We sell complete welding sets to fabrication shops and shipyard subcontractors, and we need a collaborative welding robot arm for them. Their frames and deck plates are too large to bring to a robot cell, so two people carry the arm to the seam. It must stand on flat steel without drilling or welding and come off again within a minute. The welder guides it by hand to teach the seam, then works beside it. Some customers will bolt it to stands they already own.

Spatter and grinding dust are everywhere. No welding current may reach the arm or its earth wire. When the power fails or the stop button is pressed, the arm must hold its pose, and a trapped person must be freed without drive power.

| Item | Target or limit |
|---|---|
| Reach, shoulder axis to wrist centre | 1,400 mm |
| Payload, torch and bracket included | 10 kg |
| Repeatability at the tool face | ±0.1 mm |
| Travel and speed of every axis | at least ±130°, 100°/s |
| Mass with mounting and torch | 60 kg at most |
| Room on the deck, controls included | 650 mm circle |
| Grip on the deck | no slip at full torque or in a stop, on bare and on primed plate |
| Protection | IP54 |
| Supply | our cabinet, 48 V DC, 1.5 kW |
| Tool face | ISO 9409-1-50-4-M6 |
| Existing stands | four M8 bolts and, midway between them, two 8 mm pins, all on a 170 mm circle |
| Torch | 350 A, 22° neck, 40 mm clamping diameter with a 5 mm locating hole, 24 mm hose |
| Safety | ISO 10218-1 |
| Production cost without cabinet and torch | 9,000 dollars at most |
| Volume | 300 a year |

# The design

**What the shoulder and the deck must hold**

I number the axes J1 to J6 from the deck. The worst static case is the arm stretched out level. At the wrist centre the payload alone puts 10 kg × 9.81 × 1.4 m = 137 N m on J2. I estimate the arm's own weight at another 143 N m, so J2 has to hold about 280 N m.

The same moment tries to tip the arm over. With ballast alone, even a base that fills the 650 mm circle needs 280 / (9.81 × 0.325) = 88 kg in all, and the limit is 60 kg. So the base has to grip the steel. I choose four switchable permanent magnets of about 4 kN each, which need no power to hold. They sit on a 330 mm circle. At a friction of 0.17 they resist turning with (16,000 + 510 N) × 0.17 × 0.165 m = 463 N m. Against tipping they give 8,000 N × 0.233 m = 1,860 N m. Three magnets would resist only 351 N m, and primer halves that to about 175 N m, too near the 150 N m that J1 is allowed on a deck. The levers reach 277 mm from the centre at mid-swing, so the base stays inside a 554 mm circle.

A 12 mm aluminium plate joins the magnets to a cast foot with the 170 mm bolt pattern. A 2 mm phenolic shim, insulating bushes on the bolts and ceramic dowels separate foot from plate, so the deck can't feed welding current into the earth wire. A customer's stand has steel pins instead, so two phenolic bushes, 12 mm across and closed at the top, line the foot's pin holes. One has a round bore, the other a short slot.

**Six axes from three joint sizes**

Backlash rules out ordinary planetary gears: one arcminute at 1.4 m is already 0.4 mm. I use strain wave gears whose own crossed roller bearing carries the next link. Each is driven by a frameless motor on a hollow shaft, and an encoder reads the output as well as the motor.

One joint size for all six axes would be the cheapest to stock. But gear, motor and brake weigh 5.0 kg in the large size and 0.87 kg in the small. Three large ones in the wrist would add 12.4 kg at 1.29 m or more, which is over 155 N m on J2. Six different sizes would double the patterns and spares. Three sizes is the compromise: large for J1 and J2, medium for J3, small for J4 to J6.

- **J2** needs 280 N m. The motor gives 3 N m × 120 × 0.79 = 284 N m, and I rate the joint at 281, with a 459 N m peak. A 4 N m brake holds 4 × 120 = 480 N m.
- **J1** carries no weight. Its brake is only 1.25 N m, 150 N m at the joint, so that a stop stays under the magnets' hold even on primed plate, about 230 N m. A 2.5 N m brake would put 300 N m on them.
- **J3** sees up to 73 N m from the payload and about 45 N m from forearm and wrist, against 138 rated.
- **J4** sees 98 N × 0.156 m = 15 N m from a payload at the flange, plus a few for the wrist, against 31 rated.
- **J5** sees 98 N × 0.106 m = 10 N m of payload, and **J6** can carry 10 kg up to 0.3 m off its axis.

The large gear is 142 mm across in a 148 mm housing, so a bigger one would mean a bigger and heavier joint. J1 and J2 turn at 120°/s, which is 2,400 rpm at the motor; the others reach 180°/s. J2 and J3 at rated torque and full speed draw about 17 and 12.7 A, or 1,430 W. The planner must keep the sum of all axes within the motor rail's 30 A fuse, which is 1,440 W, and all three rails together within the cabinet's 1.5 kW.

**Housings and links at 300 a year**

Every housing is a tee: the joint in the barrel, the neighbour on the branch. Milling the large one from solid would start with a 12 kg block and turn most of it into chips. Die casting would need a costly tool for each size, paid back over only 300 to 900 pieces a year. The cost aim therefore points to sand-cast A356, with one pattern a size and machining only where things fit. J4's housing is the small casting machined differently at its branch.

The upper arm is cast too, because it changes diameter along its length and needs a flange at each end. At its 108 mm waist the wall is 4.5 mm, and J2's full peak torque stresses it to 459,000 / 36,400 = 13 MPa. The forearm is straight, so a stock 90 × 2 mm tube does the job more cheaply than another long casting. J3's peak gives about 17 MPa there. It is bonded and pinned to a cast elbow bend and a turned end ring.

Where two dowels locate a link on its housing, one goes into a round hole and the other into a short slot. Two round holes would jam on the scatter of their distance.

**Wires inside, hose outside**

Power and data run through a tube in the middle of each joint, fixed to its output. The thick trunk is about 8 mm in a 17 mm bore, the wrist's about 5 mm in 10 mm. The wires lie loose and twist, so no slip rings are needed. The 24 mm torch hose fits through neither bore. It runs outside in two strapped saddles.

Motors, brakes and logic have separate 48 V rails. The stop button opens the motor and brake rails, and the spring-applied brakes close. A hold-to-run key on the cabinet feeds the brake rail while the motor rail stays open, so a joint can be let off and pushed by hand.

A rubber X-ring seals each turning seam, a lip seal keeps gear grease from the motor, and a foam gasket closes the cap.

**Bringing the wire back to J6**

The tool end has the ISO face, a light ring, two buttons for teaching and a socket. The torch stands on a cranked bracket that leads outward, and leans back so that the contact tip ends about 3 mm from J6's axis, some 450 mm beyond the flange. J6 can then turn the torch almost on the spot. A slit phenolic sleeve insulates the torch in its clamp, and a ceramic pin in the locating hole lets it go back one way only.

**Assembly and service**

Each joint is stacked from its cap side: output flange, gear, housing, motor, brake, encoders, board. J6 is built on the tool base, then J5, J4 with the forearm, and J3 with the upper arm. That whole arm is bolted to J2 with twelve screws under a rubber collar. A plugged hole in each housing's deck reaches the output screws one at a time as the joint is turned by hand, so a joint comes off its neighbour whole and no bond has to be broken. The last screw comes up at 180°, past the controller's limits. J2 gets there only with the arm off the shoulder, J3 only with the wrist off as well.

**Check against the brief**

- Reach: met, 700 + 586 + 114 = 1,400 mm.
- Payload: missed by a little at the very end of the reach. With the wrist turned outward the flange lies 1.44 m from J2, which then needs 98.1 × 1.44 + 143 = 284 N m against 281 rated, and more if the payload's centre lies beyond the flange. Peak torque and brake cover it, but not continuous work there. So the planner keeps J2's root-mean-square torque over any minute within 281 N m. The 143 N m is an estimate and has to be checked by weight, hose included. The buyer has yet to say if pauses there will do; if not, J2 needs a larger gear and motor.
- Repeatability: to be tested.
- Travel: missed at J2 on a deck, met by the other joints themselves. J3 has ±160° and the others ±175°, but J2's axis is only 244 mm above the deck, so the 116 mm elbow touches it about 105° from upright. Will the buyer accept that? For 130° the axis must be more than 58 + 700 × cos 50° = 508 mm up, on a base over 264 mm taller and at most 8 kg heavier. On a raised stand J2 is usable to 145°, where the arm meets its base. There are no hard stops; the controller sets the limits. How far the outside hose lets the wrist turn is to be tested.
- Speed: met, 120°/s at the slowest axes.
- Mass: met by estimate, 52 kg.
- Room on the deck: met, 554 mm.
- Grip on bare steel: to be tested. On paper it is 463 against 459 N m, which is almost no margin, so the controller keeps J1 under 150 N m on every deck.
- Grip on primed plate: to be tested. Primer halves the hold to 463 / 2 = about 230 N m. Against that stand the controller's 150 N m and, in a stop, the brake's 1.25 N m × 120 = 150 N m. The price is that J1 stops in about twice the angle that a 2.5 N m brake would need; that has to be tested too.
- Removal within a minute and guiding by hand: to be tested. The magnets need four half turns of their levers.
- IP54: to be tested.
- Supply: missed if the motors take all that their fuse allows. With up to 1 A each on the brake and logic rails that makes 1,440 + 2 × 48 = 1,536 W, so the planner has to hold the motors to 1,404 W.
- Tool face and torch: met, four M6 on a 50 mm circle, a 40 mm clamp with a 5 mm pin, and 32 mm eyes for the hose.
- Stands: the holes fit, but bushes and shim take pins only up to 9 + 2 = 11 mm high. The buyer has to give their height; taller ones need deeper bushes.
- Insulation from welding current: provided at both ends, to be tested. A customer's stand needs the shim and the bolts' bushes too, but its own steel pins would still bridge them. So the foot's two pin holes are lined with insulating bushes.
- Stop and release: provided for, to be tested. If the mains fail, the release key works only with a 48 V reserve in the cabinet. So I supply a 48 V, 2 Ah battery with the arm, to be wired into the cabinet for the logic rail and, through the key alone, for the brake rail. Both rails have 2 A fuses, so they take at most 2 × 2 A × 48 V = 192 W, or 32 Wh in ten minutes, and the battery holds 96 Wh. The key lets J2 and J3 off in short pulses, or the arm could drop on the trapped person. How far it sinks in each pulse has to be tested.
- ISO 10218-1: not yet met. Hand guiding calls for an enabling device and an emergency stop near the tool, where the model has two plain buttons; both have to be added before release. Without hard stops, the axis limits must be safety-rated. The force of a contact with the welder has to be worked out.
- Spatter: to be tested on the polycarbonate light ring and the fabric straps, which need shields if they burn.
- Cost: not costed; that has to be done before release. Three shared joint sizes, sand castings, the stock tube and bought gears and magnets serve it.

One more weak spot is the wrist wiring. It twists 175° over 128 mm, or 1,370°/m, so it needs a life test.

The taller base for J2's travel has still to be designed and isn't in the model below. The arm can't be released without either that base or the buyer's yes to the shorter travel. The battery, the pulsed key, the motors' power limit and the torque limits on J1 and J2 belong to the cabinet and the controller, so the model doesn't show them, but the arm can't be released without them either.

design.py (build123d, millimetres) builds the pieces and their assembly, and ends with product, the parts list, where each made piece names the folder of its shop programs. Its other words: bodies: what moves as one, the first standing still; joins: how the copies of a body hold; joints: a tree, each at 0 in the pose drawn; stops: copies that meet at the end of a range; couples: gears, screws, belts and cables; cables: drawn only; order: each copy with the way it comes from, and how far; show: about six seconds of the product at work; stands: false if it is held, hung or bolted down; mounted: what a wall, door or bench holds; yearly: how many are made in a year; spec: the ratings, loads, sizes and flows of such a product; drives: what moves each axis; tools: tool points with their payload; unit: two parts of one bought reducer or screw; harnesses: wires and cables with their ends, holds and runs, cut to length. Part 1 of 4:

FILE: design.py
"""Six-axis collaborative welding arm, 1400 mm reach, on a switchable magnetic base."""
import math
from dataclasses import dataclass
from functools import cache
from typing import NamedTuple

from build123d import *


# ---------------------------------------------------------------- skeleton
SHOULDER_HEIGHT = 180
UPPER_ARM = 700
FOREARM = 586
WRIST_OFFSET = 159
FLANGE_REACH = 106
BASE_TURN = 118
POSE = {"J1": -52, "J2": -40, "J3": 77, "J4": -8, "J5": 86, "J6": 0}
# The controller's limits each way. Past 145 degrees J2 lays the arm on its base, which the controller must keep it from.
TRAVEL = {"J1": 175, "J2": 175, "J3": 160, "J4": 175, "J5": 175, "J6": 175}

# ---------------------------------------------------------------- fits and threads
LEAD_IN = 0.5
SLIP_PLAY = 0.02
PILOT_PLAY = 0.04
REGISTER_PLAY, CARRIER_PLAY = 0.01, 0.03  # of the gear's two registers and the motor carrier's: the wave generator lies within 0.015 of the centre
GLUE_PLAY = 0.06
FLATS_PLAY = 0.1
DOWEL_PRESS = 0.02  # reamed so much under an m6 pin
DOWEL_SLOT_TRAVEL, DOWEL_SLOT_PLAY = 1, 0.04  # a second dowel's room along and across its slot
DIAMOND_PLAY, DIAMOND_LAND, DIAMOND_ANGLE = 0.05, 0.2, 60  # a diamond pin's head: under its hole, its lands as a share of the diameter, the angle of its flats
SEAT_PRESS, JOURNAL_PRESS, SEAT_PLAY = 0.01, 0.01, 0.01  # of the bearings' pressed outer and inner rings, and of the rings that slide on
PITCH = {2: 0.4, 2.5: 0.45, 3: 0.5, 4: 0.7, 5: 0.8, 6: 1, 8: 1.25}
CLEARANCE = {2: 2.4, 2.5: 2.9, 3: 3.4, 4: 4.5, 5: 5.5, 6: 6.6, 8: 9}
COUNTERBORE = {3: 6, 4: 7.6, 5: 9, 6: 11}
CAP_HEAD = {2: (3.8, 1.5), 2.5: (4.5, 2), 3: (5.5, 2.5), 4: (7, 3), 5: (8.5, 4), 6: (10, 5), 8: (13, 6)}  # ISO 4762: head, key
BUTTON_HEAD = {2.5: (4.7, 1.4, 1.5), 3: (5.7, 1.65, 2)}  # ISO 7380: head, height, key
SET_SCREW_KEY = {2.5: 1.3, 3: 1.5, 4: 2}  # ISO 4026

# ---------------------------------------------------------------- joint modules
SEAM = 0.8
PILOT_DEPTH, PILOT_LENGTH = 5, 4
REGISTER = 2
BOLTS, SPLINE_BOLTS = 12, 16
GASKET, GASKET_SQUEEZED = 1, 0.7  # firm closed-cell foam
WAVE_ROOM, WAVE_FREE, WAVE_T, WAVE_W = 1.5, 1.9, 0.5, 3  # the spring behind the front bearing
CAP_LIP, CAP_COUNTERBORE, CAP_SCREW_LENGTH, RIM_HEIGHT = 1, 1.7, 8, 9.5
RIM_NOTCH = 5
SEAL_CORD, SEAL_SQUEEZED, SEAL_GROOVE = 1.5, 1.15, 2  # the O-rings in the faces of the gear
X_RING, X_RING_SQUEEZED, SKIRT_PLAY = 1.78, 1.55, 0.4  # the rotary seal under the skirt
BEARING_LIP = 1.5
POST_THREAD, POST_FLATS, POST_STUD = 3, 5.5, 6
BOARD = 1.6
TIE_HOLE_Y = 5.5
HEAD_ANGLE, SENSOR_LEAD_ANGLE, MOTOR_LEAD_ANGLE, BRAKE_LEAD_ANGLE, SENSOR_HOLE = 90, 185, 205, 330, 3
# Heights over the brake's back
HUB_FOOT, HUB_PILOT, SHAFT_END, STEADY_SEAT, RING_SEAT, RING_TOP, HEAD_TOP, TUBE_END, BOARD_SEAT = -8, -6.5, -3, -2.5, 3.5, 5.5, 8.5, 10, 12
HUB_PITCH, HUB_RELIEF, HUB_RELIEF_DEPTH = 0.5, 1.1, 0.4  # the fine thread on the motor shaft's end
HUB_SCREW, HUB_SCREW_L, ROTOR_FLAT = 2.5, 3, 0.5
HEAD_WIDTH, HEAD_DEPTH, HEAD_EAR, HEAD_SCREW_Y = 12, 6, 3, 8.5
MARK_D, MARK_LENGTH, MARK_DEPTH = 2.5, 3, 0.5


class Encoder(NamedTuple):
    """Cable tube and the two concentric magnetic rings round its end; pairs are bore and outside."""
    tube: tuple
    steady: tuple
    shaft_bore: float
    hub_thread: float
    hub_pilot: float
    hub_d: float
    output_ring: tuple
    motor_ring: tuple


ARM_ENCODER = Encoder((17, 20), ("6704", 20, 27, 4), 21.5, 25, 30, 38, (28, 38), (44, 54))
WRIST_ENCODER = Encoder((10, 12), ("6701", 12, 18, 4), 12.6, 15, 17, 25, (18, 26), (30, 38))


@dataclass(eq=False)
class Module:
    """One joint size. Its origin lies in the output seam, z runs to the cap and x along the branch."""
    name: str
    d: float
    length: float
    branch_z: float
    branch_x: float
    wall: float
    ring_bore: float
    ring_t: float
    ring_chamfer: float
    cap_pcd: float
    cap_screw: float
    flange_t: float
    pilot_d: float
    pilot_play: float
    gear_size: int
    ratio: int
    gear_d: float
    gear_l: float
    outer_ring_l: float
    bolt: float
    output_pcd: float
    output_screw_l: float
    spline_d: float
    spline_pcd: float
    spline_screw_l: float
    cup_d: float
    cam_l: float
    cam_pcd: float
    cam_screw: float
    cam_screw_l: float
    deck_t: float
    front: tuple
    rear: tuple
    waves: int
    preload: int
    face_rings: tuple
    seal: tuple
    stator: tuple
    stack_l: float
    rotor_bore: float
    rotor_screw: tuple
    shaft_hollow: tuple
    lead_hole: float
    carrier_d: float
    board_d: float
    carrier_pcd: float
    carrier_screw: float
    carrier_screw_l: float
    flats: float
    brake_d: float
    brake_l: float
    brake_pcd: float
    brake_screw: float
    brake_screw_l: float
    first_post: float
    retainer_post: float
    retainer_t: float
    branch_socket: tuple
    tube_socket: tuple
    motor_socket: tuple
    encoder: Encoder
    motor: str
    brake_torque: float
    grams: dict

    def __post_init__(s):
        s.end_z = s.length - s.ring_t - GASKET_SQUEEZED
        s.skirt_bore = s.gear_d + SKIRT_PLAY
        s.gland_d = s.gear_d + 2 * X_RING_SQUEEZED
        s.gland_z = s.flange_t + 1
        s.rim_bore = s.board_d + 2
        s.disc_d = s.ring_bore + 3.2
        s.front_z = s.flange_t + 2
        s.gear_z = s.flange_t + s.gear_l
        s.cam_z = s.gear_z - 1 - s.cam_l
        s.collar_z = s.cam_z - s.cam_screw - 1
        s.deck_z = s.gear_z + s.deck_t
        s.stator_z = s.deck_z + 1.5
        s.stack_z = s.stator_z + (s.stator[2] - s.stack_l) / 2
        s.rotor_top = s.stack_z + s.stack_l + 1
        s.plate_z = s.stator_z + s.stator[2] + 1
        s.rear_z = s.plate_z + BEARING_LIP
        s.brake_z = s.rear_z + s.rear[3]
        s.encoder_z = s.brake_z + s.brake_l
        s.board_z = s.encoder_z + BOARD_SEAT
        s.retainer_z = s.board_z + BOARD + s.retainer_post
        s.lead_r = (s.stator[1] - s.lead_hole) / 2 - 1.5
        s.branch = Pos(s.branch_x, 0, s.branch_z) * Rot(0, 90, 0)


LARGE = Module(
    "Large", d=148, length=182, branch_z=98, branch_x=90, wall=5,
    ring_bore=123, ring_t=4, ring_chamfer=2, cap_pcd=135, cap_screw=3,
    flange_t=6, pilot_d=112, pilot_play=0.12, gear_size=32, ratio=120, gear_d=142, gear_l=42, outer_ring_l=30,
    bolt=5, output_pcd=132, output_screw_l=45, spline_d=110, spline_pcd=100, spline_screw_l=16,
    cup_d=80, cam_l=12, cam_pcd=55, cam_screw=4, cam_screw_l=12, deck_t=13,
    front=("6808", 40, 52, 7), rear=("6807", 35, 47, 7), waves=5, preload=80, seal=(45, 58, 7), face_rings=(116, 86),
    stator=(62, 100, 41), stack_l=27, rotor_bore=42, rotor_screw=(4, 8), shaft_hollow=(25, 70), lead_hole=10,
    carrier_d=120, board_d=120, carrier_pcd=110, carrier_screw=4, carrier_screw_l=60, flats=32,
    brake_d=96, brake_l=18, brake_pcd=86, brake_screw=4, brake_screw_l=25, first_post=0, retainer_post=25, retainer_t=3,
    branch_socket=(35, 0), tube_socket=(-18, 26), motor_socket=(-32, -27),
    encoder=ARM_ENCODER, motor="3 N m 750 W", brake_torque=4, grams=dict(gear=3000, motor=1300, brake=720))
MEDIUM = Module(
    "Medium", d=116, length=149, branch_z=82, branch_x=68, wall=4,
    ring_bore=95, ring_t=4, ring_chamfer=1.5, cap_pcd=106, cap_screw=2.5,
    flange_t=5, pilot_d=86, pilot_play=0.1, gear_size=25, ratio=100, gear_d=110, gear_l=34, outer_ring_l=23,
    bolt=4, output_pcd=102, output_screw_l=35, spline_d=85, spline_pcd=77, spline_screw_l=12,
    cup_d=61, cam_l=9, cam_pcd=43, cam_screw=3, cam_screw_l=10, deck_t=10,
    front=("6806", 30, 42, 7), rear=("6806", 30, 42, 7), waves=4, preload=70, seal=(35, 47, 7), face_rings=(90, 66),
    stator=(48, 76, 33), stack_l=23, rotor_bore=33, rotor_screw=(3, 5), shaft_hollow=(25, 70), lead_hole=8,
    carrier_d=92, board_d=92, carrier_pcd=84, carrier_screw=3, carrier_screw_l=50, flats=27,
    brake_d=76, brake_l=15, brake_pcd=68, brake_screw=3, brake_screw_l=20, first_post=12, retainer_post=16, retainer_t=3,
    branch_socket=(28, 0), tube_socket=(-14, 22), motor_socket=(-21, -22),
    encoder=ARM_ENCODER, motor="1.75 N m 550 W", brake_torque=3.2, grams=dict(gear=1350, motor=640, brake=360))
SMALL = Module(
    "Small", d=90, length=114, branch_z=57, branch_x=57, wall=3.5,
    ring_bore=72, ring_t=3, ring_chamfer=1, cap_pcd=82, cap_screw=2.5,
    flange_t=3, pilot_d=60, pilot_play=0.1, gear_size=17, ratio=100, gear_d=80, gear_l=26.5, outer_ring_l=17,
    bolt=3, output_pcd=74, output_screw_l=25, spline_d=60, spline_pcd=54, spline_screw_l=12,
    cup_d=43, cam_l=7, cam_pcd=29, cam_screw=2.5, cam_screw_l=8, deck_t=9,
    front=("6804", 20, 32, 7), rear=("6803", 17, 26, 5), waves=3, preload=55, seal=(22, 32, 5), face_rings=(64, 46),
    stator=(31, 52, 21), stack_l=13, rotor_bore=20, rotor_screw=(2.5, 3), shaft_hollow=(16, 43), lead_hole=6,
    carrier_d=66, board_d=68, carrier_pcd=60, carrier_screw=3, carrier_screw_l=35, flats=15.5,
    brake_d=52, brake_l=12, brake_pcd=45, brake_screw=2.5, brake_screw_l=16, first_post=25, retainer_post=12, retainer_t=2,
    branch_socket=(21, 2.5), tube_socket=(-9, 15.5), motor_socket=(-10.5, -16),
    encoder=WRIST_ENCODER, motor="0.48 N m 150 W", brake_torque=0.6, grams=dict(gear=570, motor=170, brake=130))
# J1 holds no weight. Its brake has weaker springs, so that an emergency stop (150 N m) doesn't turn the magnets even on primed plate (230 N m)
J1_BRAKE_TORQUE = 1.25


class LinkFlange(NamedTuple):
    """How a housing is screwed to the end of a long link from inside, before its motor goes in. Angles count from the cap's side;
    a T-slot cutter (diameter, width) sweeps the seat of the heads behind the flange."""
    screw: float
    screw_l: float
    pcd: float
    angles: tuple
    t: float
    cutter: tuple
    sweep: float


LINK_FLANGES = {MEDIUM: LinkFlange(5, 20, 90, (52, 72, 92, 112), 12, (40, 4), 106), SMALL: LinkFlange(4, 16, 68, (56, 81, 106), 9, (32, 5), 99)}

# ---------------------------------------------------------------- magnetic base and foot
MAGNET_D, MAGNET_H, MAGNET_CIRCLE, MAGNET_PCD = 80, 50, 330, 52
SPINDLE_D, SPINDLE_TOP, LEVER_Z = 28, 100, 88
LEVER_L, LEVER_GRIP_D, LEVER_GRIP_L, LEVER_SHANK_D = 112, 18, 60, 12
LEVER_PILOT, LEVER_STUD = 12, 12  # the shank goes into the spindle and keeps the bending off the thread
LEVER_POSE, LEVER_THROW = (-90, -90, 10, -90), 90
PLATE_T, PLATE_HUB_D, PLATE_ARM = 12, 210, 80
SHIM_T, BUSH_T, WASHER_D, WASHER_T = 2, 4, 16, 1.6
PIN_BUSH_D, PIN_BUSH_L, PIN_BUSH_DEPTH = 12, 11, 9  # the linings of the foot's pin holes, and how deep a pin may enter
FOOT_D, FOOT_PCD, FOOT_RIM, FOOT_WAIST, FOOT_WALL = 190, 170, 16, 68, 7
FOOT_H = SHOULDER_HEIGHT - LARGE.branch_z
FOOT_ROOF, SCALLOP_R, SEAT_W, SEAT_DEPTH = 17, 11, 18, 2
SOCKET_X, SOCKET_Z, SOCKET_THREAD = 76, 36, 20  # M23 socket on an M20x1.5 thread
EARTH_SPOT, EARTH_LUG_T, EARTH_WASHER_T = (0, 57), 0.8, 0.5

# ---------------------------------------------------------------- long links
ARM_L = UPPER_ARM - LARGE.branch_x - MEDIUM.branch_x
ARM_ROOT_D, ARM_WAIST_D, ARM_WAIST_Z, ARM_SWELL_Z = 120, 108, 455, 520
ARM_WALL, ARM_TAPER_Z = 4.5, 120  # the wall at the waist, and where the bore begins to taper
ARM_FLANGE_D, ARM_FLANGE_T, ARM_ROOT_BORE = 142, 11, 107
ARM_TOP_BORE = 74
ARM_DOWEL, ARM_DOWEL_L = 5, 14
PAD_Z, PAD_L, PAD_W, PAD_RISE, PAD_PITCH = (123, 398), 66, 20, 1.5, 15
PAD_WALL = 10.5  # at the bosses that keep the pads' holes blind
COLLAR_D, COLLAR_BAND, COLLAR_H = 149, 17, 30
COLLAR_BORE, COLLAR_LIP_D = 139, 117  # 2% under the flange and the tube
ELBOW_DROP = LARGE.branch_x + LARGE.branch_z - MEDIUM.branch_z + SMALL.branch_z + SMALL.branch_x - WRIST_OFFSET
ELBOW_SEAM, ELBOW_WALL, ELBOW_FLANGE_T = 73, 4, 13
TUBE_D, TUBE_WALL = 90, 2
END_RING_LIP = 1.5
TUBE_L = FOREARM - ELBOW_SEAM - END_RING_LIP - SMALL.branch_x
BOND_LINE = 0.2  # takes up the drawn tube's bore, which varies by 0.3 each way
TUBE_END_GAP = 0.3  # filled with epoxy: the pins place the tube, and its sawn ends stay off the shoulders
SPIGOT_D, SPIGOT_L, SPIGOT_BORE = TUBE_D - 2 * TUBE_WALL - 2 * BOND_LINE, 40, 78
TUBE_PIN, TUBE_PIN_L, PINS_AN_END = 4, 6, 3  # flush under the paint
# Sections of the elbow bend: inner point (x, z), outer point (x, z), width.
ELBOW_ROWS = [((58, 0), (-58, 0), 116), ((58, -4), (-58, -18), 116), ((59, -8), (-53, -46), 114), ((61, -12), (-37, -77), 109),
              ((64, -14), (-9, -98), 102), ((68, -15), (30, -105), 94), ((73, -16), (73, -106), 90)]

# ---------------------------------------------------------------- tool end (ISO 9409-1-50-4-M6)
TOOL_L = FLANGE_REACH - SMALL.branch_z
TOOL_BASE_T, LIGHT_H, TOOL_D, TOOL_SCREW_PCD, TOOL_SCREW_COUNT = 9, 7, 80, 68, 8
TOOL_NECK_D, TOOL_BORE, TOOL_POCKET, TOOL_FLOOR_Z, TOOL_REGISTER, WINDOW_W = 75, 60, 38, 36, 1.5, 14
ISO_D, ISO_H, ISO_PCD, ISO_RECESS, ISO_RECESS_DEPTH, ISO_DOWEL = 63, 6, 50, 31.5, 6, 6
TOOL_BOARD_D, TOOL_BOARD_PCD, TOOL_BOARD_BORE, TOOL_SPACER = 57, 46, 10, 1
LIGHT_GASKET, LIGHT_GASKET_SQUEEZED = 0.5, 0.4
TOOL_TRUNK_SOCKET, TOOL_IO_SOCKET, BUTTON_SOCKETS = (0, -13), (16, -2), ((-10, 14), (-17, 4))
TOOL_BOARD_Z = TOOL_BASE_T + TOOL_REGISTER + TOOL_SPACER
BUTTON_ANGLES, TOOL_SOCKET_ANGLE, BUTTON_Z, BUTTON_SEAT = (0, 90), 180, 27, 37.5
FITTING_PITCH, FITTING_L = 1, 8  # the M12x1 of the buttons and the socket

# ---------------------------------------------------------------- torch, bracket and hose
ADAPTER_T, ADAPTER_GROOVE, ADAPTER_GROOVE_W = 15, 3, 20.2
BRACKET_W, BRACKET_T, BRACKET_ROOT_X, BRACKET_SCREW_X = 28, 20, 4, (-0.5, 10)
BRACKET_LEAN, BRACKET_LONG, BRACKET_SHORT = 32, 145, 50
SLOT_L, SLOT_W, SLOT_AT = 100, 10, 78
TORCH_LEAN, NECK_BEND, NECK_R = 18, 22, 150
CLAMP_W, CLAMP_L, CLAMP_H, CLAMP_GAP, CLAMP_BORE, CLAMP_CORNER = 66, 40, 27, 1, 44, 8
CLAMP_SCREW_Y, CLAMP_SCREW_Z, CLAMP_FOOT = 27.5, 11, 7
CLAMP_FOOT_SCREW, CLAMP_FOOT_DOWEL, CLAMP_DOWEL, CLAMP_DOWEL_L = (8, 4.5), (9, -5.5), 4, 14  # a pair of each on the two diagonals
TORCH_KEY, TORCH_KEY_L, TORCH_KEY_IN = 5, 16, 4
TORCH_SEAT_D, TORCH_BODY_D, TORCH_BODY_L, TORCH_TAIL_L = 40, 58, 48, 150
NECK_D, NECK_VERTEX, NOZZLE_D, NOZZLE_START, NOZZLE_L = 16, 185, 25, 72, 80
HOSE_D, EYE_BORE, EYE_D, STRAP_T = 24, 32, 42, 3
EYE_MOUTH = HOSE_D - 2
ARM_BAND_Z, ARM_BAND_W, ARM_BAND_TURN = 217, 50, 200
FOREARM_BAND_X, FOREARM_BAND_W, FOREARM_BAND_TURN = 278, 25, 236

# ---------------------------------------------------------------- plugs: the nets from pin 1 on
SAFE_RAIL, LOGIC_RAIL = "+48V_SAFE", "+48V_LOGIC"
WIDE_TRUNK, WRIST_TRUNK = ((*["+48V"] * count, SAFE_RAIL, "CANH", *["GND"] * count, LOGIC_RAIL, "CANL") for count in (4, 2))
TOOL_TRUNK = (LOGIC_RAIL, "CANH", "GND", "CANL")
BRANCH_PINS = {LARGE: WIDE_TRUNK, MEDIUM: WIDE_TRUNK, SMALL: WRIST_TRUNK}
TUBE_PINS = {LARGE: WIDE_TRUNK, MEDIUM: WRIST_TRUNK, SMALL: WRIST_TRUNK}
TRUNK_AMPS = {"J1": 30, "J2": 30, "J3": 20, "J4": 9.5, "J5": 7, "J6": 3.5, "tool": 0.7}
THIN_AMPS, THIN_GAUGE = {SAFE_RAIL: 1, LOGIC_RAIL: 1, "CANH": 0.05, "CANL": 0.05}, 26
WIRE_D = {18: 2.3, 20: 1.95, 26: 1.1}  # fine-stranded silicone wire by AWG
TRUNK_WIRES = {**dict.fromkeys(("J1", "J2", "J3"), (WIDE_TRUNK, 18)), **dict.fromkeys(("J4", "J5", "J6"), (WRIST_TRUNK, 20)), "tool": (TOOL_TRUNK, THIN_GAUGE)}
BRAKE_RAIL, BRAKE_FUSE = "+48V_BRAKE", 0.5  # behind the fuse on each drive
BRAKE_PINS, SENSOR_PINS, ENCODER_PINS = (BRAKE_RAIL, "BRAKE"), ("WINDING", "GND"), ("+3V3", "GND", "SCK", "MISO", "CS_MOTOR", "CS_OUTPUT")
WRIST_RAIL, WRIST_FUSE, TOOL_RAIL = "+48V_WRIST", 10, "+24V_TOOL"  # behind the fuses on J3's drive and on the tool board
TOOL_PINS = ("AI", "AO", "DI1", "DI0", TOOL_RAIL, "DO1", "DO0", "GND")
SIGNAL_INSET, LEAD_NOTCH = 5.5, 6  # from a drive board's rim to its upright sockets, and the notches beside them
TUBE_TRUNK = {"J1": "J1", "J2": "J2", "J3": "J4", "J4": "J5", "J5": "J6", "J6": "tool"}  # the trunk that passes each cable tube

UP = (Align.CENTER, Align.CENTER, Align.MIN)
DOWN = (Align.CENTER, Align.CENTER, Align.MAX)
FLIP = Rot(180, 0, 0)


# ================================================================ features
def polar(r, angle):
    return r * math.cos(math.radians(angle)), r * math.sin(math.radians(angle))


def circle_of(pcd, count, start=0):
    return [polar(pcd / 2, start + 360 * k / count) for k in range(count)]


def chamfered(points):
    """An outline of (r, z) corners; a third number breaks that corner."""
    out = []
    for before, here, after in zip(points[-1:] + points[:-1], points, points[1:] + points[:1]):
        if len(here) == 2:
            out.append(here)
            continue
        for other in (before, after):
            share = here[2] / math.dist(here[:2], other[:2])
            out.append((here[0] + (other[0] - here[0]) * share, here[1] + (other[1] - here[1]) * share))
    return out


def half_section(points):
    with BuildSketch(Plane.XZ) as sketch:
        Polygon(*chamfered(points), align=None)
    return sketch.sketch


def ring_section(bore, d, z0, z1):
    return half_section([(bore / 2, z0), (d / 2, z0), (d / 2, z1), (bore / 2, z1)])


class Holes(NamedTuple):
    """A pattern of like holes that go into a face, against its z."""
    face: Location
    spots: list
    d: float
    depth: float
    kind: str = "drill"  # drill, ream or tap
    through: bool = False
    counterbore: tuple = ()
    fine: float = 0

    @property
    def pitch(self):
        return self.fine or PITCH[self.d]

    @property
    def drill_d(self):
        return round(self.d - self.pitch + 0.001, 1 if self.d > 3 else 2) if self.kind == "tap" else round(self.d - 0.2 * (self.kind == "ream"), 1)

    @property
    def drill_depth(self):
        return self.depth + (0 if self.through or self.kind == "drill" else 2 * self.pitch if self.kind == "tap" else 1)

    def seats(self, lift=0):
        """Where the heads of the screws bear."""
        return [self.face * Pos(x, y, lift - (self.counterbore[1] if self.counterbore else 0)) for x, y in self.spots]

    def threads(self):
        return [{"male": False, "d": self.d, "pitch": self.pitch, "from": at(seat), "to": at(self.face, x, y, -self.depth)}
                for seat, (x, y) in zip(self.seats(), self.spots) if self.kind == "tap"]


class DowelSlot(NamedTuple):
    """Takes the second of two dowels that lie opposite on a face. It points at the first, and takes up the scatter of their distance."""
    face: Location
    spot: tuple
    dowel: float
    depth: float

    @property
    def width(self):
        return self.dowel + DOWEL_SLOT_PLAY

    def outline(self):
        x, y = self.spot
        with BuildSketch(Plane(self.face)) as slot:
            with Locations(self.spot):
                SlotCenterToCenter(DOWEL_SLOT_TRAVEL, self.width, rotation=math.degrees(math.atan2(y, x)))
        return slot.sketch


def at(frame, x=0, y=0, z=0):
    return [round(c, 3) for c in (frame * Pos(x, y, z)).position]


def way(frame, x=0, y=0, z=0):
    return [round(c, 7) for c in ((frame * Pos(x, y, z)).position - frame.position).normalized()]


def drill(*patterns):
    for h in patterns:
        points = [(0, 0), (h.d / 2, 0)]
        if h.counterbore:
            r, depth = h.counterbore[0] / 2, h.counterbore[1]
            points = [(0, 0), (r, 0), (r, -depth), (h.d / 2, -depth)]
        points.append((h.d / 2, -h.depth))
        if h.drill_depth > h.depth:
            points += [(h.drill_d / 2, -h.depth), (h.drill_d / 2, -h.drill_depth)]
        points.append((0, -h.drill_depth - (0 if h.through else 0.3 * h.drill_d)))
        hole = Solid.revolve(half_section(points).face(), 360, Axis.Z)
        with Locations(*[h.face * Pos(x, y) for x, y in h.spots]):
            add(hole, mode=Mode.SUBTRACT)


def radial_holes(r, z, angles, d, depth, kind):
    """Holes through a round wall of that outer radius."""
    return [Holes(Rot(0, 0, angle) * Pos(r, 0, z) * Rot(0, 90, 0), [(0, 0)], d, depth, kind, True) for angle in angles]


def zero_mark(face, d):
    """The notch at a rim by which a joint is set to zero."""
    return face * Pos(0, (d + MARK_D) / 2 - MARK_DEPTH)


def notch(*marks):
    with Locations(*marks):
        Cylinder(MARK_D / 2, MARK_LENGTH, align=DOWN, mode=Mode.SUBTRACT)


def tee(r, z0, z1, branch_z, branch_x, below, above, out, flank):
    """A barrel on z and an equal branch on x, blended tangentially. below, above and out are the blend's legs in the crotches, flank its legs at the sides."""
    def half_circle(plane, side=1):
        return Edge.make_three_point_arc(*(plane.from_local_coords(p) for p in ((0, -r), (side * r, 0), (0, r))))

    def half_pipe(plane, length):
        return Face.extrude(half_circle(plane), plane.z_dir * length)

    def beyond(pipe, plane):
        return max(pipe.split(plane, Keep.ALL), key=lambda f: f.center(CenterOf.MASS).dot(plane.z_dir))

    faces = [half_pipe(Plane((0, 0, z0), (-1, 0, 0), (0, 0, 1)), z1 - z0)]
    weight = (1, math.sqrt(0.5), 1)
    for side, leg in ((1, above), (-1, below)):
        barrel = half_pipe(Plane.XY.offset(z0), z1 - z0)
        branch = half_pipe(Plane((0, 0, branch_z), (0, 0, side), (1, 0, 0)), branch_x)
        faces.append(beyond(barrel, Plane((0, 0, branch_z + side * flank), z_dir=(flank - r - leg, 0, side * r))))
        faces.append(beyond(branch, Plane((flank, 0, branch_z), z_dir=(r, 0, side * (flank - r - out)))))
        for y in (r, -r):
            poles = [[(w, v, branch_z + side * (w + along_z)), (w, v, branch_z + side * w), (w + along_x, v, branch_z + side * w)]
                     for w, v, along_z, along_x in ((r, 0, leg, out), (r, y, leg, out), (0, y, flank, flank))]
            faces.append(Face.make_bezier_surface(poles, [[a * b for b in weight] for a in weight]))
    for y in (r, -r):
        arcs = [Edge.make_bezier((0, y, branch_z + leg), (0, y, branch_z), (flank, y, branch_z), weights=list(weight)) for leg in (flank, -flank)]
        faces.append(Face(Wire([*arcs, Edge.make_line((0, y, branch_z - flank), (0, y, branch_z + flank))])))
    for plane in (Plane.XY.offset(z0), Plane.XY.offset(z1), Plane((branch_x, 0, branch_z), (0, 0, 1), (1, 0, 0))):
        faces.append(Face(Wire([half_circle(plane), half_circle(plane, -1)])))
    return Solid(Shell(faces)).fix()


# ================================================================ joint modules: made pieces
def output_spots(s):
    return circle_of(s.output_pcd, BOLTS, 180 / BOLTS)


def mount_holes(s, face):
    """What a neighbouring link offers the output of a module: tapped holes and a dowel hole."""
    grip = s.output_screw_l - s.outer_ring_l - s.flange_t
    return [Holes(face, output_spots(s), s.bolt, grip + 1.5, "tap"), Holes(face, circle_of(s.output_pcd, 1), s.bolt, s.bolt + 2, "ream")]


def arm_dowel_spots(s):
    """The upper arm's two dowels in a housing's branch: the first locates it in a reamed hole, the second clocks it in a slot."""
    return circle_of(s.output_pcd if s is LARGE else LINK_FLANGES[s].pcd, 2)


def arm_dowel_slot(s):
    return DowelSlot(s.branch, arm_dowel_spots(s)[1], ARM_DOWEL, ARM_DOWEL_L / 2 + 0.5)


def branch_holes(s, on_link=False):
    if not on_link:
        return mount_holes(s, s.branch)
    link = LINK_FLANGES[s]
    spots = [polar(link.pcd / 2, 180 + side * angle) for side in (1, -1) for angle in link.angles]
    dowel = Holes(s.branch, arm_dowel_spots(s)[:1], ARM_DOWEL, ARM_DOWEL_L / 2, "ream") if s is MEDIUM else mount_holes(s, s.branch)[1]
    return [Holes(s.branch * Pos(0, 0, -link.t) * FLIP, spots, CLEARANCE[link.screw], link.t, through=True), dowel]


def seat_path_r(link):
    return (link.pcd + CAP_HEAD[link.screw][0] + 2 - link.cutter[0]) / 2


def branch_ring(s):
    return 2 * s.bolt + 6


def branch_bore(s):
    return ARM_TOP_BORE if s is MEDIUM else s.pilot_d - 2 * s.bolt


def pilot_recess(d):
    with BuildPart(mode=Mode.PRIVATE) as recess:
        revolve(half_section([(0, 0), (d / 2 + LEAD_IN, 0), (d / 2, -LEAD_IN), (d / 2, -PILOT_DEPTH), (0, -PILOT_DEPTH)]), Axis.Z)
    return recess.part


def spline_holes(s):
    return Holes(Pos(0, 0, s.deck_z), circle_of(s.spline_pcd, SPLINE_BOLTS, 180 / SPLINE_BOLTS), CLEARANCE[s.bolt], s.deck_t, through=True, counterbore=(COUNTERBORE[s.bolt], s.bolt + 0.5))


def carrier_spots(s):
    return circle_of(s.carrier_pcd, 4, 45)


def deck_holes(s):
    return Holes(Pos(0, 0, s.deck_z), carrier_spots(s), s.carrier_screw, s.carrier_screw_l - (s.brake_z - s.deck_z) + 1.2, "tap")


def cap_spots(s):
    return circle_of(s.cap_pcd, 4, 45)


def rim_holes(s):
    return Holes(Pos(0, 0, s.end_z), cap_spots(s), s.cap_screw, CAP_SCREW_LENGTH - 0.8, "tap")


def service_hole(s):
    """With cap and plug off and the brake released, each output screw in turn comes under this hole; so a joint comes off its neighbour whole."""
    return Holes(Pos(0, 0, s.gear_z - REGISTER) * FLIP, [polar(s.output_pcd / 2, -180 / BOLTS)], CAP_HEAD[s.bolt][0] + 0.7, s.deck_t + 2 * REGISTER, through=True)


def rim_notches(s):
    """For the hexagon key over the service hole; the wrist's runs on across the branch, where the trunk's plug goes in."""
    turn = 180 / BOLTS
    over = polar(s.output_pcd / 2, turn)
    return [(polar(s.rim_bore / 2 - RIM_NOTCH, turn), over), *[(over, polar(s.output_pcd / 2, -turn))] * (s is SMALL)]


def housing_marks(s):
    return zero_mark(Pos(0, 0, SEAM) * FLIP, s.d), zero_mark(s.branch, s.d)


def crotch(r):
    """The leg of the blend under a housing's branch."""
    return r / 5


def housing_tee(s, inset=0, past=0):
    r = s.d / 2
    return tee(r - inset, SEAM - past, s.end_z + past, s.branch_z, s.branch_x + past,
               below=crotch(r), above=s.end_z - s.branch_z - r - 1, out=s.branch_x - r - 2, flank=r / 4)


@cache
def housing_room(s):
    """The cored room behind the deck, with its mouth in the branch."""
    floor, roof = s.deck_z + REGISTER, s.end_z - RIM_HEIGHT
    with BuildPart() as room:
        add(housing_tee(s, s.wall))
        split(bisect_by=Plane.YZ.offset(s.branch_x - branch_ring(s)), keep=Keep.BOTTOM)
        with Locations(s.branch * Pos(0, 0, 1)):
            Cylinder(branch_bore(s) / 2, branch_ring(s) + 2, align=DOWN)
        split(bisect_by=Plane.XY.offset(floor), keep=Keep.TOP)
        split(bisect_by=Plane.XY.offset(roof), keep=Keep.BOTTOM)
    return room.part


def skirt_bores(s):
    """From the seam inward: the room for the gear, the register of its circular spline, the shaft's way through the deck."""
    return [(s.skirt_bore / 2, SEAM, LEAD_IN), (s.skirt_bore / 2, s.gear_z - REGISTER), (s.spline_d / 2, s.gear_z - REGISTER, LEAD_IN), (s.spline_d / 2, s.gear_z),
            (s.seal[1] / 2 - 1.5, s.gear_z), (s.seal[1] / 2 - 1.5, s.deck_z - s.seal[2])]


def deck_bores(s):
    """From the cap inward: the register of the motor carrier and the seat of the shaft seal."""
    return [(s.carrier_d / 2, s.deck_z + REGISTER, LEAD_IN), (s.carrier_d / 2, s.deck_z), (s.seal[1] / 2, s.deck_z, LEAD_IN), (s.seal[1] / 2, s.deck_z - s.seal[2])]


def make_housing(s, on_link=False):
    with BuildPart() as housing:
        add(housing_tee(s))
        add(housing_room(s), mode=Mode.SUBTRACT)
        revolve(half_section([(0, SEAM), (s.d / 2 - 1, SEAM), *skirt_bores(s), *deck_bores(s)[::-1],
                              (s.rim_bore / 2, s.deck_z + REGISTER), (s.rim_bore / 2, s.end_z), (0, s.end_z), (0, 0), (s.d / 2 - 1, 0)][1:]), Axis.Z, mode=Mode.SUBTRACT)
        revolve(ring_section(0, s.gland_d, s.gland_z, s.gland_z + SEAL_GROOVE), Axis.Z, mode=Mode.SUBTRACT)
        if on_link:
            link = LINK_FLANGES[s]
            with BuildSketch(Plane(s.branch).offset(-link.t)):
                SlotArc(Edge.make_three_point_arc(*(polar(seat_path_r(link), 180 + k * link.sweep) for k in (-1, 0, 1))), link.cutter[0])
            extrude(amount=-link.cutter[1], mode=Mode.SUBTRACT)
        if s is not MEDIUM:
            add(s.branch * pilot_recess(s.pilot_d), mode=Mode.SUBTRACT)
        if s is not SMALL:
            slot = arm_dowel_slot(s)
            extrude(slot.outline(), -slot.depth, mode=Mode.SUBTRACT)
            chamfer(housing.edges(Select.LAST).group_by(Axis.X)[-1], LEAD_IN)
        with BuildSketch(Plane.XY.offset(s.end_z)):
            for start, end in rim_notches(s):
                SlotCenterPoint((Vector(start) + Vector(end)) / 2, end, RIM_NOTCH)
        extrude(amount=-RIM_HEIGHT, mode=Mode.SUBTRACT)
        drill(spline_holes(s), service_hole(s), deck_holes(s), rim_holes(s), *branch_holes(s, on_link))
        notch(*housing_marks(s))
    return housing.part


def output_flange_outline(s):
    (tube_bore, tube_d), seat, width = s.encoder.tube, s.front[2] + SEAT_PLAY, s.front[3]
    pilot, spigot, hub, top = (s.pilot_d - s.pilot_play) / 2, (s.spline_d - REGISTER_PLAY) / 2, seat / 2 + 4, s.front_z + width
    land, step = s.gear_d / 2, s.flange_t + REGISTER - 0.5
    return [(tube_bore / 2, -PILOT_LENGTH, LEAD_IN), (pilot, -PILOT_LENGTH, LEAD_IN), (pilot, 0), (land, 0),
            (land, s.flange_t), (spigot, s.flange_t), (spigot, step, LEAD_IN), (hub, step), (hub, top, LEAD_IN),
            (seat / 2, top, LEAD_IN), (seat / 2, s.front_z - WAVE_ROOM),
            (tube_d / 2, s.front_z - WAVE_ROOM, LEAD_IN), (tube_d / 2, 1.5 - PILOT_LENGTH), (tube_bore / 2, 1.5 - PILOT_LENGTH)]


def output_holes(s, top, thickness, press=DOWEL_PRESS):
    return [Holes(Pos(0, 0, top), output_spots(s), CLEARANCE[s.bolt], thickness, through=True),
            Holes(Pos(0, 0, top), circle_of(s.output_pcd, 1), s.bolt - press, thickness, "ream", True)]


def make_output_flange(s):
    with BuildPart() as flange:
        revolve(half_section(output_flange_outline(s)), Axis.Z)
        drill(*output_holes(s, s.flange_t, s.flange_t))
    return flange.part


def cable_tube_outline(s):
    bore, d = s.encoder.tube
    r, z0, z1 = (d - SLIP_PLAY) / 2, 1.5 - PILOT_LENGTH, s.encoder_z + TUBE_END
    return [(bore / 2, z0, 0.3), (r, z0, 0.3), (r, z1, 0.3), (bore / 2, z1, 0.3)]


def make_cable_tube(s):
    with BuildPart() as tube:
        revolve(half_section(cable_tube_outline(s)), Axis.Z)
    return tube.part


def motor_shaft_outline(s, stock=0):
    """Without the thread's relief. stock: what is left on the journals, the seal's land and the rotor's seat for grinding."""
    e, collar = s.encoder, s.cam_pcd / 2 + s.cam_screw + 0.5
    front, rear, land = (s.front[1] + JOURNAL_PRESS) / 2, (s.rear[1] - SEAT_PLAY) / 2 + stock, s.seal[0] / 2 + stock
    rotor, pilot, thread = (s.rotor_bore - SLIP_PLAY) / 2 + stock, (e.hub_pilot - SEAT_PLAY) / 2, e.hub_thread / 2
    shoulder, neck, end = s.front_z + s.front[3], s.encoder_z + HUB_PILOT, s.encoder_z + SHAFT_END
    hollow, depth = s.shaft_hollow[0] / 2, s.front_z + s.shaft_hollow[1]
    step = [(pilot, journal_end(s)), (pilot, neck, 0.3)] * (journal_end(s) < neck)
    return [(hollow, s.front_z, 0.3), (front + stock, s.front_z, LEAD_IN + stock), (front + stock, shoulder), (front + 1.5, shoulder), (front + 1.5, s.collar_z),
            (collar, s.collar_z, 0.3), (collar, s.cam_z, 0.3), (land, s.cam_z), (land, s.stack_z - 1, LEAD_IN + stock), (rotor, s.stack_z - 1), (rotor, s.rear_z, 0.3 + stock),
            (rear, s.rear_z), (rear, journal_end(s), 0.3 + stock), *step, (thread, neck), (thread, end, 0.35), (e.shaft_bore / 2, end),
            (e.shaft_bore / 2, depth), (hollow, depth)]


def journal_end(s):
    """The rear journal also centres the encoder hub, unless it is too thick for it."""
    return s.encoder_z + (HUB_PILOT if s.rear[1] == s.encoder.hub_pilot else HUB_FOOT - 0.5)


def hub_thread(e, male, z=0):
    return {"male": male, "d": e.hub_thread, "pitch": HUB_PITCH, "from": [0, 0, z + SHAFT_END], "to": [0, 0, z + HUB_PILOT + (HUB_RELIEF if male else 0.3)]}


def cam_holes(s):
    return Holes(Pos(0, 0, s.collar_z) * FLIP, circle_of(s.cam_pcd, 4, 45), CLEARANCE[s.cam_screw], s.cam_z - s.collar_z, through=True)


def shaft_flats(s):
    """The pairs of flats for the brake's hub and for the rotor's set screws: width across, and where they begin."""
    return (s.flats - FLATS_PLAY, s.brake_z - 0.5), (s.rotor_bore - 2 * ROTOR_FLAT, s.rotor_top - 0.5)


def make_motor_shaft(s):
    thread, neck = s.encoder.hub_thread, s.encoder_z + HUB_PILOT
    with BuildPart() as shaft:
        revolve(half_section(motor_shaft_outline(s)), Axis.Z)
        revolve(ring_section(thread - 2 * HUB_RELIEF_DEPTH, thread, neck, neck + HUB_RELIEF), Axis.Z, mode=Mode.SUBTRACT)
        drill(cam_holes(s))
        for across, z in shaft_flats(s):
            with BuildSketch(Plane.XY.offset(z)):
                with PolarLocations(across / 2, 2):
                    Rectangle(across, across, align=(Align.MIN, Align.CENTER))
            extrude(amount=s.encoder_z - z, mode=Mode.SUBTRACT)
    return shaft.part


def motor_carrier_outline(s):
    """The rear bearing's outer ring lies between the lip and the brake, and takes the wave generator's thrust both ways."""
    r, bore, seat = (s.carrier_d - CARRIER_PLAY) / 2, s.stator[1] / 2, (s.rear[2] - SEAT_PRESS) / 2
    return [(bore, s.deck_z, LEAD_IN), (r, s.deck_z, LEAD_IN), (r, s.brake_z, LEAD_IN), (seat, s.brake_z, LEAD_IN), (seat, s.rear_z), (seat - 1.2, s.rear_z),
            (seat - 1.2, s.plate_z), (bore - 1, s.plate_z), (bore - 1, s.stack_z + s.stack_l), (bore, s.stack_z + s.stack_l)]


def carrier_waist(s):
    """In the joints that the arm lifts, the carrier is turned down inside its screws: diameter, from and to."""
    return None if s is LARGE else (s.carrier_pcd - s.carrier_screw - 1, s.deck_z + REGISTER + 1, s.brake_z - POST_STUD - 3.5)


def post_angles(s):
    return s.first_post, 120, 240


def post_spots(s):
    return [polar(s.carrier_pcd / 2, angle) for angle in post_angles(s)]


def brake_spots(s):
    return circle_of(s.brake_pcd, 3, 30)


def motor_carrier_holes(s):
    back, wall = Pos(0, 0, s.brake_z), s.brake_z - s.plate_z
    return [Holes(back, carrier_spots(s), CLEARANCE[s.carrier_screw], s.brake_z - s.deck_z, through=True),
            Holes(back, post_spots(s), POST_THREAD, POST_STUD + 1, "tap"),
            Holes(back, brake_spots(s), s.brake_screw, wall, "tap", True),
            Holes(back, [polar(s.lead_r, MOTOR_LEAD_ANGLE)], s.lead_hole, wall, through=True),
            Holes(back, [polar(s.lead_r, SENSOR_LEAD_ANGLE)], SENSOR_HOLE, wall, through=True)]


def make_motor_carrier(s):
    with BuildPart() as carrier:
        revolve(half_section(motor_carrier_outline(s)), Axis.Z)
        if waist := carrier_waist(s):
            revolve(ring_section(waist[0], s.carrier_d, *waist[1:]), Axis.Z, mode=Mode.SUBTRACT)
        drill(*motor_carrier_holes(s))
    return carrier.part


def motor_hub_outline(e, stock=0):
    """stock: what is left in the bore for the thread."""
    seat, top = (e.steady[2] - SEAT_PRESS) / 2, STEADY_SEAT + e.steady[3]
    spigot, rim, recess = (e.motor_ring[0] - PILOT_PLAY) / 2, e.motor_ring[1] / 2, e.output_ring[1] / 2 + 0.8
    body, pilot, thread = e.hub_d / 2, (e.hub_pilot + SEAT_PLAY) / 2, e.hub_thread / 2 - stock
    return [(pilot, HUB_FOOT, 0.3), (body, HUB_FOOT, 0.3), (body, 0.5), (rim, 0.5), (rim, RING_SEAT), (spigot, RING_SEAT), (spigot, RING_TOP - 0.5, 0.3),
            (recess, RING_TOP - 0.5), (recess, top), (seat, top, 0.3), (seat, STEADY_SEAT), (seat - 0.7, STEADY_SEAT), (seat - 0.7, SHAFT_END),
            (thread, SHAFT_END), (thread, HUB_PILOT + 0.3), (pilot, HUB_PILOT + 0.3)]


def spanner_holes(e):
    return Holes(Pos(0, 0, STEADY_SEAT + e.steady[3]), circle_of((e.steady[2] + e.hub_d) / 2, 2), 1.5, 3)


def make_motor_hub(e):
    """Also the shaft's nut: a pin spanner draws it down on the brake's hub and the rear bearing's inner ring."""
    with BuildPart() as hub:
        revolve(half_section(motor_hub_outline(e)), Axis.Z)
        drill(spanner_holes(e))
    return hub.part


def output_hub_outline(e):
    bore, foot = e.tube[1] / 2, STEADY_SEAT + e.steady[3]
    spigot, rim = (e.output_ring[0] - PILOT_PLAY) / 2, e.output_ring[1] / 2
    return [(bore, foot), (bore + 0.9, foot), (bore + 0.9, foot + 0.5), (rim, foot + 0.5), (rim, RING_SEAT), (spigot, RING_SEAT), (spigot, TUBE_END, 0.3), (bore, TUBE_END, 0.3)]


def output_hub_holes(e):
    return radial_holes(e.output_ring[0] / 2, (RING_TOP + TUBE_END) / 2, (0, 90), HUB_SCREW, (e.output_ring[0] - e.tube[1]) / 2 + 0.3, "tap")


def make_output_hub(e):
    with BuildPart() as hub:
        revolve(half_section(output_hub_outline(e)), Axis.Z)
        drill(*output_hub_holes(e))
    return hub.part


def board_bore(s):
    return s.encoder.tube[0] + 2


def socket_pegs(s):
    """The holes for the pegs of the Mini-Fit and Micro-Fit sockets."""
    behind, spread = (6.6, {WIDE_TRUNK: 10.5}) if s is LARGE else (4.6, {WIDE_TRUNK: 5.35, WRIST_TRUNK: 2.35})
    sockets = [(s.branch_socket, -1, spread[BRANCH_PINS[s]]), (s.tube_socket, 1, spread[TUBE_PINS[s]]), *[(s.motor_socket, 1, 0)] * (s is SMALL)]
    return [(x + back * behind, y + side) for (x, y), back, half in sockets for side in {half, -half}]


def along_rim(s, angle, mm):
    return angle + round(math.degrees(2 * mm / s.board_d))


def lead_notches(s):
    """Where the leads come up past the drive board: angle and width."""
    return {"motor": (MOTOR_LEAD_ANGLE, s.lead_hole + 3), "brake": (BRAKE_LEAD_ANGLE, LEAD_NOTCH), "encoder": (along_rim(s, HEAD_ANGLE, -11), LEAD_NOTCH)}


def signal_sockets(s):
    """The angles of the upright sockets."""
    return {"sensor": along_rim(s, MOTOR_LEAD_ANGLE, -s.lead_hole - 4), "brake": along_rim(s, BRAKE_LEAD_ANGLE, 8), "encoder": HEAD_ANGLE}


def make_drive_board(s):
    with BuildPart() as board:
        with BuildSketch():
            Circle(s.board_d / 2)
            Circle(board_bore(s) / 2, mode=Mode.SUBTRACT)
            with Locations(*post_spots(s)):
                Circle((POST_THREAD + 0.2) / 2, mode=Mode.SUBTRACT)
            with Locations(*socket_pegs(s)):
                Circle(3 / 2, mode=Mode.SUBTRACT)
            for angle, width in lead_notches(s).values():
                with Locations(polar(s.board_d / 2, angle)):
                    Circle(width / 2, mode=Mode.SUBTRACT)
        extrude(amount=BOARD)
    return board.part


def make_cable_retainer(s):
    """A bridge over the board. The harness, where it leaves the cable tube, is tied under it before it is screwed down."""
    x, y = post_spots(s)[1]
    with BuildPart() as retainer:
        with BuildSketch():
            with Locations((x, 0)):
                SlotCenterToCenter(2 * y, s.board_d - s.carrier_pcd, rotation=90)
            with Locations((x, y), (x, -y), (x, TIE_HOLE_Y), (x, -TIE_HOLE_Y)):
                Circle(CLEARANCE[POST_THREAD] / 2, mode=Mode.SUBTRACT)
        extrude(amount=s.retainer_t)
    return retainer.part


def make_cap_gasket(s):
    """A whole membrane, so that what creeps between ring and disc stays outside."""
    with BuildPart() as gasket:
        with BuildSketch():
            Circle(s.d / 2 - 0.2)
            with Locations(*cap_spots(s)):
                Circle(CLEARANCE[3] / 2, mode=Mode.SUBTRACT)
        extrude(amount=GASKET)
    return gasket.part


def make_cap_disc(s):
    with BuildPart() as disc:
        Cylinder(s.disc_d / 2, s.ring_t - CAP_LIP, align=UP)
    return disc.part


def cap_ring_outline(s):
    rebate, z0 = s.disc_d / 2 + 0.2, s.length - s.ring_t
    return [(rebate, z0), (s.d / 2, z0), (s.d / 2, s.length, s.ring_chamfer), (s.ring_bore / 2, s.length, 0.3), (s.ring_bore / 2, s.length - CAP_LIP), (rebate, s.length - CAP_LIP)]


def cap_ring_holes(s):
    return Holes(Pos(0, 0, s.length), cap_spots(s), CLEARANCE[s.cap_screw], s.ring_t, through=True, counterbore=(2 * s.cap_screw, CAP_COUNTERBORE))

def make_cap_ring(s):
    """Clamps the disc onto the gasket."""
    with BuildPart() as ring:
        revolve(half_section(cap_ring_outline(s)), Axis.Z)
        drill(cap_ring_holes(s))
    return ring.part


# ================================================================ joint modules: bought pieces
def raceway(s, play):
    """The parting of the crossed roller bearing, bottom to top, with the rollers on its inner side."""
    r, z, roller = s.spline_d / 2 + play, s.flange_t + s.outer_ring_l / 2 + 2, s.gear_size / 7
    return [(r, s.flange_t + REGISTER + 1.5), (r, z - roller), (r + roller, z), (r, z + roller), (r, s.flange_t + s.outer_ring_l)]


def face_groove(bore, z):
    """The groove for an O-ring of that bore, from z upward."""
    return ring_section(bore + 2 * SEAL_CORD - 2 * SEAL_GROOVE + 0.6, bore + 2 * SEAL_CORD + 0.6, z, z + SEAL_SQUEEZED)


def make_flexspline(s):
    """The hat-shaped flexspline with the outer ring of the crossed roller bearing."""
    cup, hat, race = s.cup_d / 2, s.flange_t + REGISTER, raceway(s, 0.05)
    with BuildPart() as flexspline:
        revolve(half_section([(cup, hat), (s.spline_d / 2, hat), (s.spline_d / 2, s.flange_t), (s.gear_d / 2, s.flange_t), (s.gear_d / 2, s.flange_t + s.outer_ring_l, LEAD_IN),
                              *race[:0:-1], (race[0][0], hat + 0.8), (cup + 0.8, hat + 0.8), (cup + 0.8, s.gear_z - 1), (cup, s.gear_z - 1)]), Axis.Z)
        revolve(face_groove(s.face_rings[0], s.flange_t), Axis.Z, mode=Mode.SUBTRACT)
        drill(*output_holes(s, s.flange_t + s.outer_ring_l, s.outer_ring_l, press=0))
    return flexspline.part


def spline_threads(s):
    return Holes(Pos(0, 0, s.gear_z), spline_holes(s).spots, s.bolt, 2 * s.bolt + 2, "tap")


def make_circular_spline(s):
    """The circular spline with the inner ring and the rollers of the crossed roller bearing."""
    race, cup = raceway(s, -REGISTER_PLAY / 2), s.cup_d / 2
    with BuildPart() as spline:
        revolve(half_section([(cup + 2, race[0][1]), *race[:-1], (race[0][0], s.gear_z, LEAD_IN), (cup + 0.85, s.gear_z), (cup + 0.85, s.cam_z), (cup + 2, s.cam_z)]), Axis.Z)
        revolve(face_groove(s.face_rings[1], s.gear_z - SEAL_SQUEEZED), Axis.Z, mode=Mode.SUBTRACT)
        drill(spline_threads(s))
    return spline.part


def cam_threads(s):
    return Holes(Pos(0, 0, s.cam_z) * FLIP, cam_holes(s).spots, s.cam_screw, s.cam_l, "tap", True)


def make_wave_generator(s):
    with BuildPart() as cam:
        revolve(ring_section(s.seal[0], s.cup_d - 0.1, s.cam_z, s.cam_z + s.cam_l), Axis.Z)
        drill(cam_threads(s))
    return cam.part


def make_stator(s):
    bore, d, length = s.stator
    with BuildPart() as stator:
        revolve(ring_section(bore, d - GLUE_PLAY, s.stack_z, s.stack_z + s.stack_l), Axis.Z)
        with BuildSketch(Plane.XY.offset(s.stator_z)):
            with PolarLocations((bore + d) / 4 - 0.5, 18):
                RectangleRounded((d - bore) / 2 - 4, bore / 6, 1.5)
        extrude(amount=length - 1.5)
        revolve(ring_section(bore + 2, d - 3, s.stator_z + length - 1.5, s.stator_z + length), Axis.Z)
    return stator.part


def rotor_hub_d(s):
    return s.stator[0] - 5


def rotor_threads(s):
    size = s.rotor_screw[0]
    return radial_holes(rotor_hub_d(s) / 2, s.rotor_top + size / 2 + 0.2, (0, 180), size, (rotor_hub_d(s) - s.rotor_bore) / 2 + 0.3, "tap")


def make_rotor(s):
    """Sixteen magnets on a steel hub with two set screws."""
    d = s.stator[0] - 1
    with BuildPart() as rotor:
        with BuildSketch(Plane.XY.offset(s.stack_z - 1)):
            Circle(d / 2)
            Circle(s.rotor_bore / 2, mode=Mode.SUBTRACT)
            with PolarLocations(d / 2, 16):
                Rectangle(3.6, 1, mode=Mode.SUBTRACT)
        extrude(amount=s.stack_l + 2)
        revolve(ring_section(s.rotor_bore, rotor_hub_d(s), s.rotor_top, s.plate_z - 0.5), Axis.Z)
        drill(*rotor_threads(s))
    return rotor.part


def race_d(bore, d):
    return bore + 0.32 * (d - bore)


def ball_groove(r, width):
    return [(r, width / 2 - 0.8), (r - 0.5, width / 2 - 0.4), (r - 0.5, width / 2 + 0.4), (r, width / 2 + 0.8)]


@cache
def make_inner_ring(bearing):
    _, bore, d, width = bearing
    race = race_d(bore, d) / 2
    with BuildPart() as ring:
        revolve(half_section([(bore / 2, 0), (race, 0), *ball_groove(race, width), (race, width), (bore / 2, width)]), Axis.Z)
    return ring.part


@cache
def make_outer_ring(bearing):
    """With the seals, and the balls as one band."""
    _, bore, d, width = bearing
    inner, shoulder = race_d(bore, d) / 2 + 0.03, (d + bore - race_d(bore, d)) / 2
    with BuildPart() as ring:
        revolve(half_section([(inner, 0.3), (shoulder, 0.3), (shoulder, 0), (d / 2, 0), (d / 2, width), (shoulder, width), (shoulder, width - 0.3), (inner, width - 0.3),
                              *ball_groove(inner, width)[::-1]]), Axis.Z)
    return ring.part


def make_wave_spring(s):
    """Preloads the two shaft bearings through the front one's floating outer ring."""
    rim, rise = s.front[2] / 2 - 0.25, (WAVE_FREE - WAVE_T) / 2
    edges = [Edge.make_spline([Vector(*polar(r, angle), (WAVE_ROOM - WAVE_T) / 2 + rise * math.cos(math.radians(s.waves * angle))) for angle in range(0, 360, 60 // s.waves)], periodic=True)
             for r in (rim - WAVE_W, rim)]
    with BuildPart() as spring:
        extrude(Face.make_surface_from_curves(*edges), WAVE_T, dir=(0, 0, 1))
    return spring.part


def make_shaft_seal(s):
    (bore, d, width), top = s.seal, s.deck_z
    with BuildPart() as seal:
        revolve(half_section([(d / 2 + 0.1, top - width), (d / 2 + 0.1, top), (bore / 2 + 1, top), (bore / 2 - 0.2, top - width + 1.5), (bore / 2 - 0.2, top - width + 1),
                              (bore / 2 + 1.4, top - width + 1), (bore / 2 + 2, top - 1.5), (d / 2 - 1.5, top - 1.5), (d / 2 - 1.5, top - width)]), Axis.Z)
    return seal.part


def make_o_ring(bore):
    with BuildPart() as ring:
        Torus((bore + SEAL_CORD) / 2, SEAL_CORD / 2)
    return ring.part


def make_x_ring(s):
    """Stands in the skirt's groove; its two inner lips run on the hardened and ground outer ring of the crossed roller bearing."""
    lobe = 0.4 * X_RING
    with BuildPart() as ring:
        with BuildSketch(Plane.XZ):
            with Locations(((s.gear_d + X_RING_SQUEEZED) / 2, 0)):
                Rectangle(X_RING - 0.6 * lobe, X_RING - 0.6 * lobe)
                with GridLocations(X_RING - lobe, X_RING - lobe, 2, 2):
                    Circle(lobe / 2)
        revolve(axis=Axis.Z)
    return ring.part


def make_service_plug(s):
    """Shuts the service hole; it is drawn by its stem."""
    r = service_hole(s).d / 2 + 0.2
    with BuildPart() as plug:
        revolve(half_section([(0, 0), (r, 0, 1), (r, s.deck_t, 1), (r / 2, s.deck_t), (r / 2, s.deck_t + REGISTER + 3), (0, s.deck_t + REGISTER + 3)]), Axis.Z)
    return plug.part


def make_board_bush(s):
    """Narrower than the cable tube, it keeps the wires off the tube's turning mouth and off the board's edge."""
    r, bore = board_bore(s) / 2, s.encoder.tube[0] / 2 - 0.25
    with BuildPart() as bush:
        revolve(half_section([(bore, -1.3, 0.3), (r - 0.3, -1.3), (r + 0.3, -0.3), (r + 0.3, 0), (r, 0), (r, BOARD), (r + 0.8, BOARD), (r + 0.8, BOARD + 1), (bore, BOARD + 1, 0.9)]), Axis.Z)
        with Locations((r, 0)):
            Box(r, 2, 4 * BOARD, mode=Mode.SUBTRACT)
    return bush.part


def brake_disc_d(s):
    return 2 * s.lead_r - s.lead_hole - 3


def head_spots(e):
    return [(e.motor_ring[1] / 2 + 2.5, y) for y in (HEAD_SCREW_Y, -HEAD_SCREW_Y)]


def head_threads(s):
    return Holes(Pos(0, 0, s.encoder_z) * Rot(0, 0, HEAD_ANGLE), head_spots(s.encoder), 2, 4, "tap")


def brake_holes(s):
    return Holes(Pos(0, 0, s.encoder_z), brake_spots(s), CLEARANCE[s.brake_screw], s.brake_l, through=True)


def make_brake(s):
    """Back plate, armature, springs and coil."""
    with BuildPart() as brake:
        revolve(ring_section(s.rear[1] + 7, s.brake_d, s.brake_z, s.encoder_z), Axis.Z)
        revolve(ring_section(s.rear[1], brake_disc_d(s) + 1, s.brake_z + 1.5, s.brake_z + 3.7), Axis.Z, mode=Mode.SUBTRACT)
        revolve(ring_section(s.rear[1], s.rear[1] + 9, s.brake_z + 3.7, s.encoder_z), Axis.Z, mode=Mode.SUBTRACT)
        with BuildSketch(Plane.XY.offset(s.brake_z)):
            for angle, width in ((MOTOR_LEAD_ANGLE, s.lead_hole), (SENSOR_LEAD_ANGLE, SENSOR_HOLE)):
                with PolarLocations(s.brake_d / 2, 1, angle):
                    SlotCenterToCenter(s.brake_d - 2 * s.lead_r, width)
        extrude(amount=s.brake_l, mode=Mode.SUBTRACT)
        drill(brake_holes(s), head_threads(s))
    return brake.part


def make_brake_disc(s):
    """With its hub, on whose teeth it floats."""
    journal = s.rear[1]
    with BuildPart() as disc:
        revolve(ring_section(0, journal + 5, s.brake_z, s.encoder_z + HUB_FOOT), Axis.Z)
        revolve(ring_section(0, brake_disc_d(s), s.brake_z + 1.6, s.brake_z + 3.6), Axis.Z)
        with BuildSketch(Plane.XY.offset(s.brake_z)):
            Circle((journal + PILOT_PLAY) / 2)
            Rectangle(s.flats, 2 * journal, mode=Mode.INTERSECT)
        extrude(amount=s.brake_l, mode=Mode.SUBTRACT)
    return disc.part


@cache
def make_encoder_ring(ring):
    with BuildPart() as magnet:
        revolve(ring_section(*ring, RING_SEAT, RING_TOP), Axis.Z)
    return magnet.part
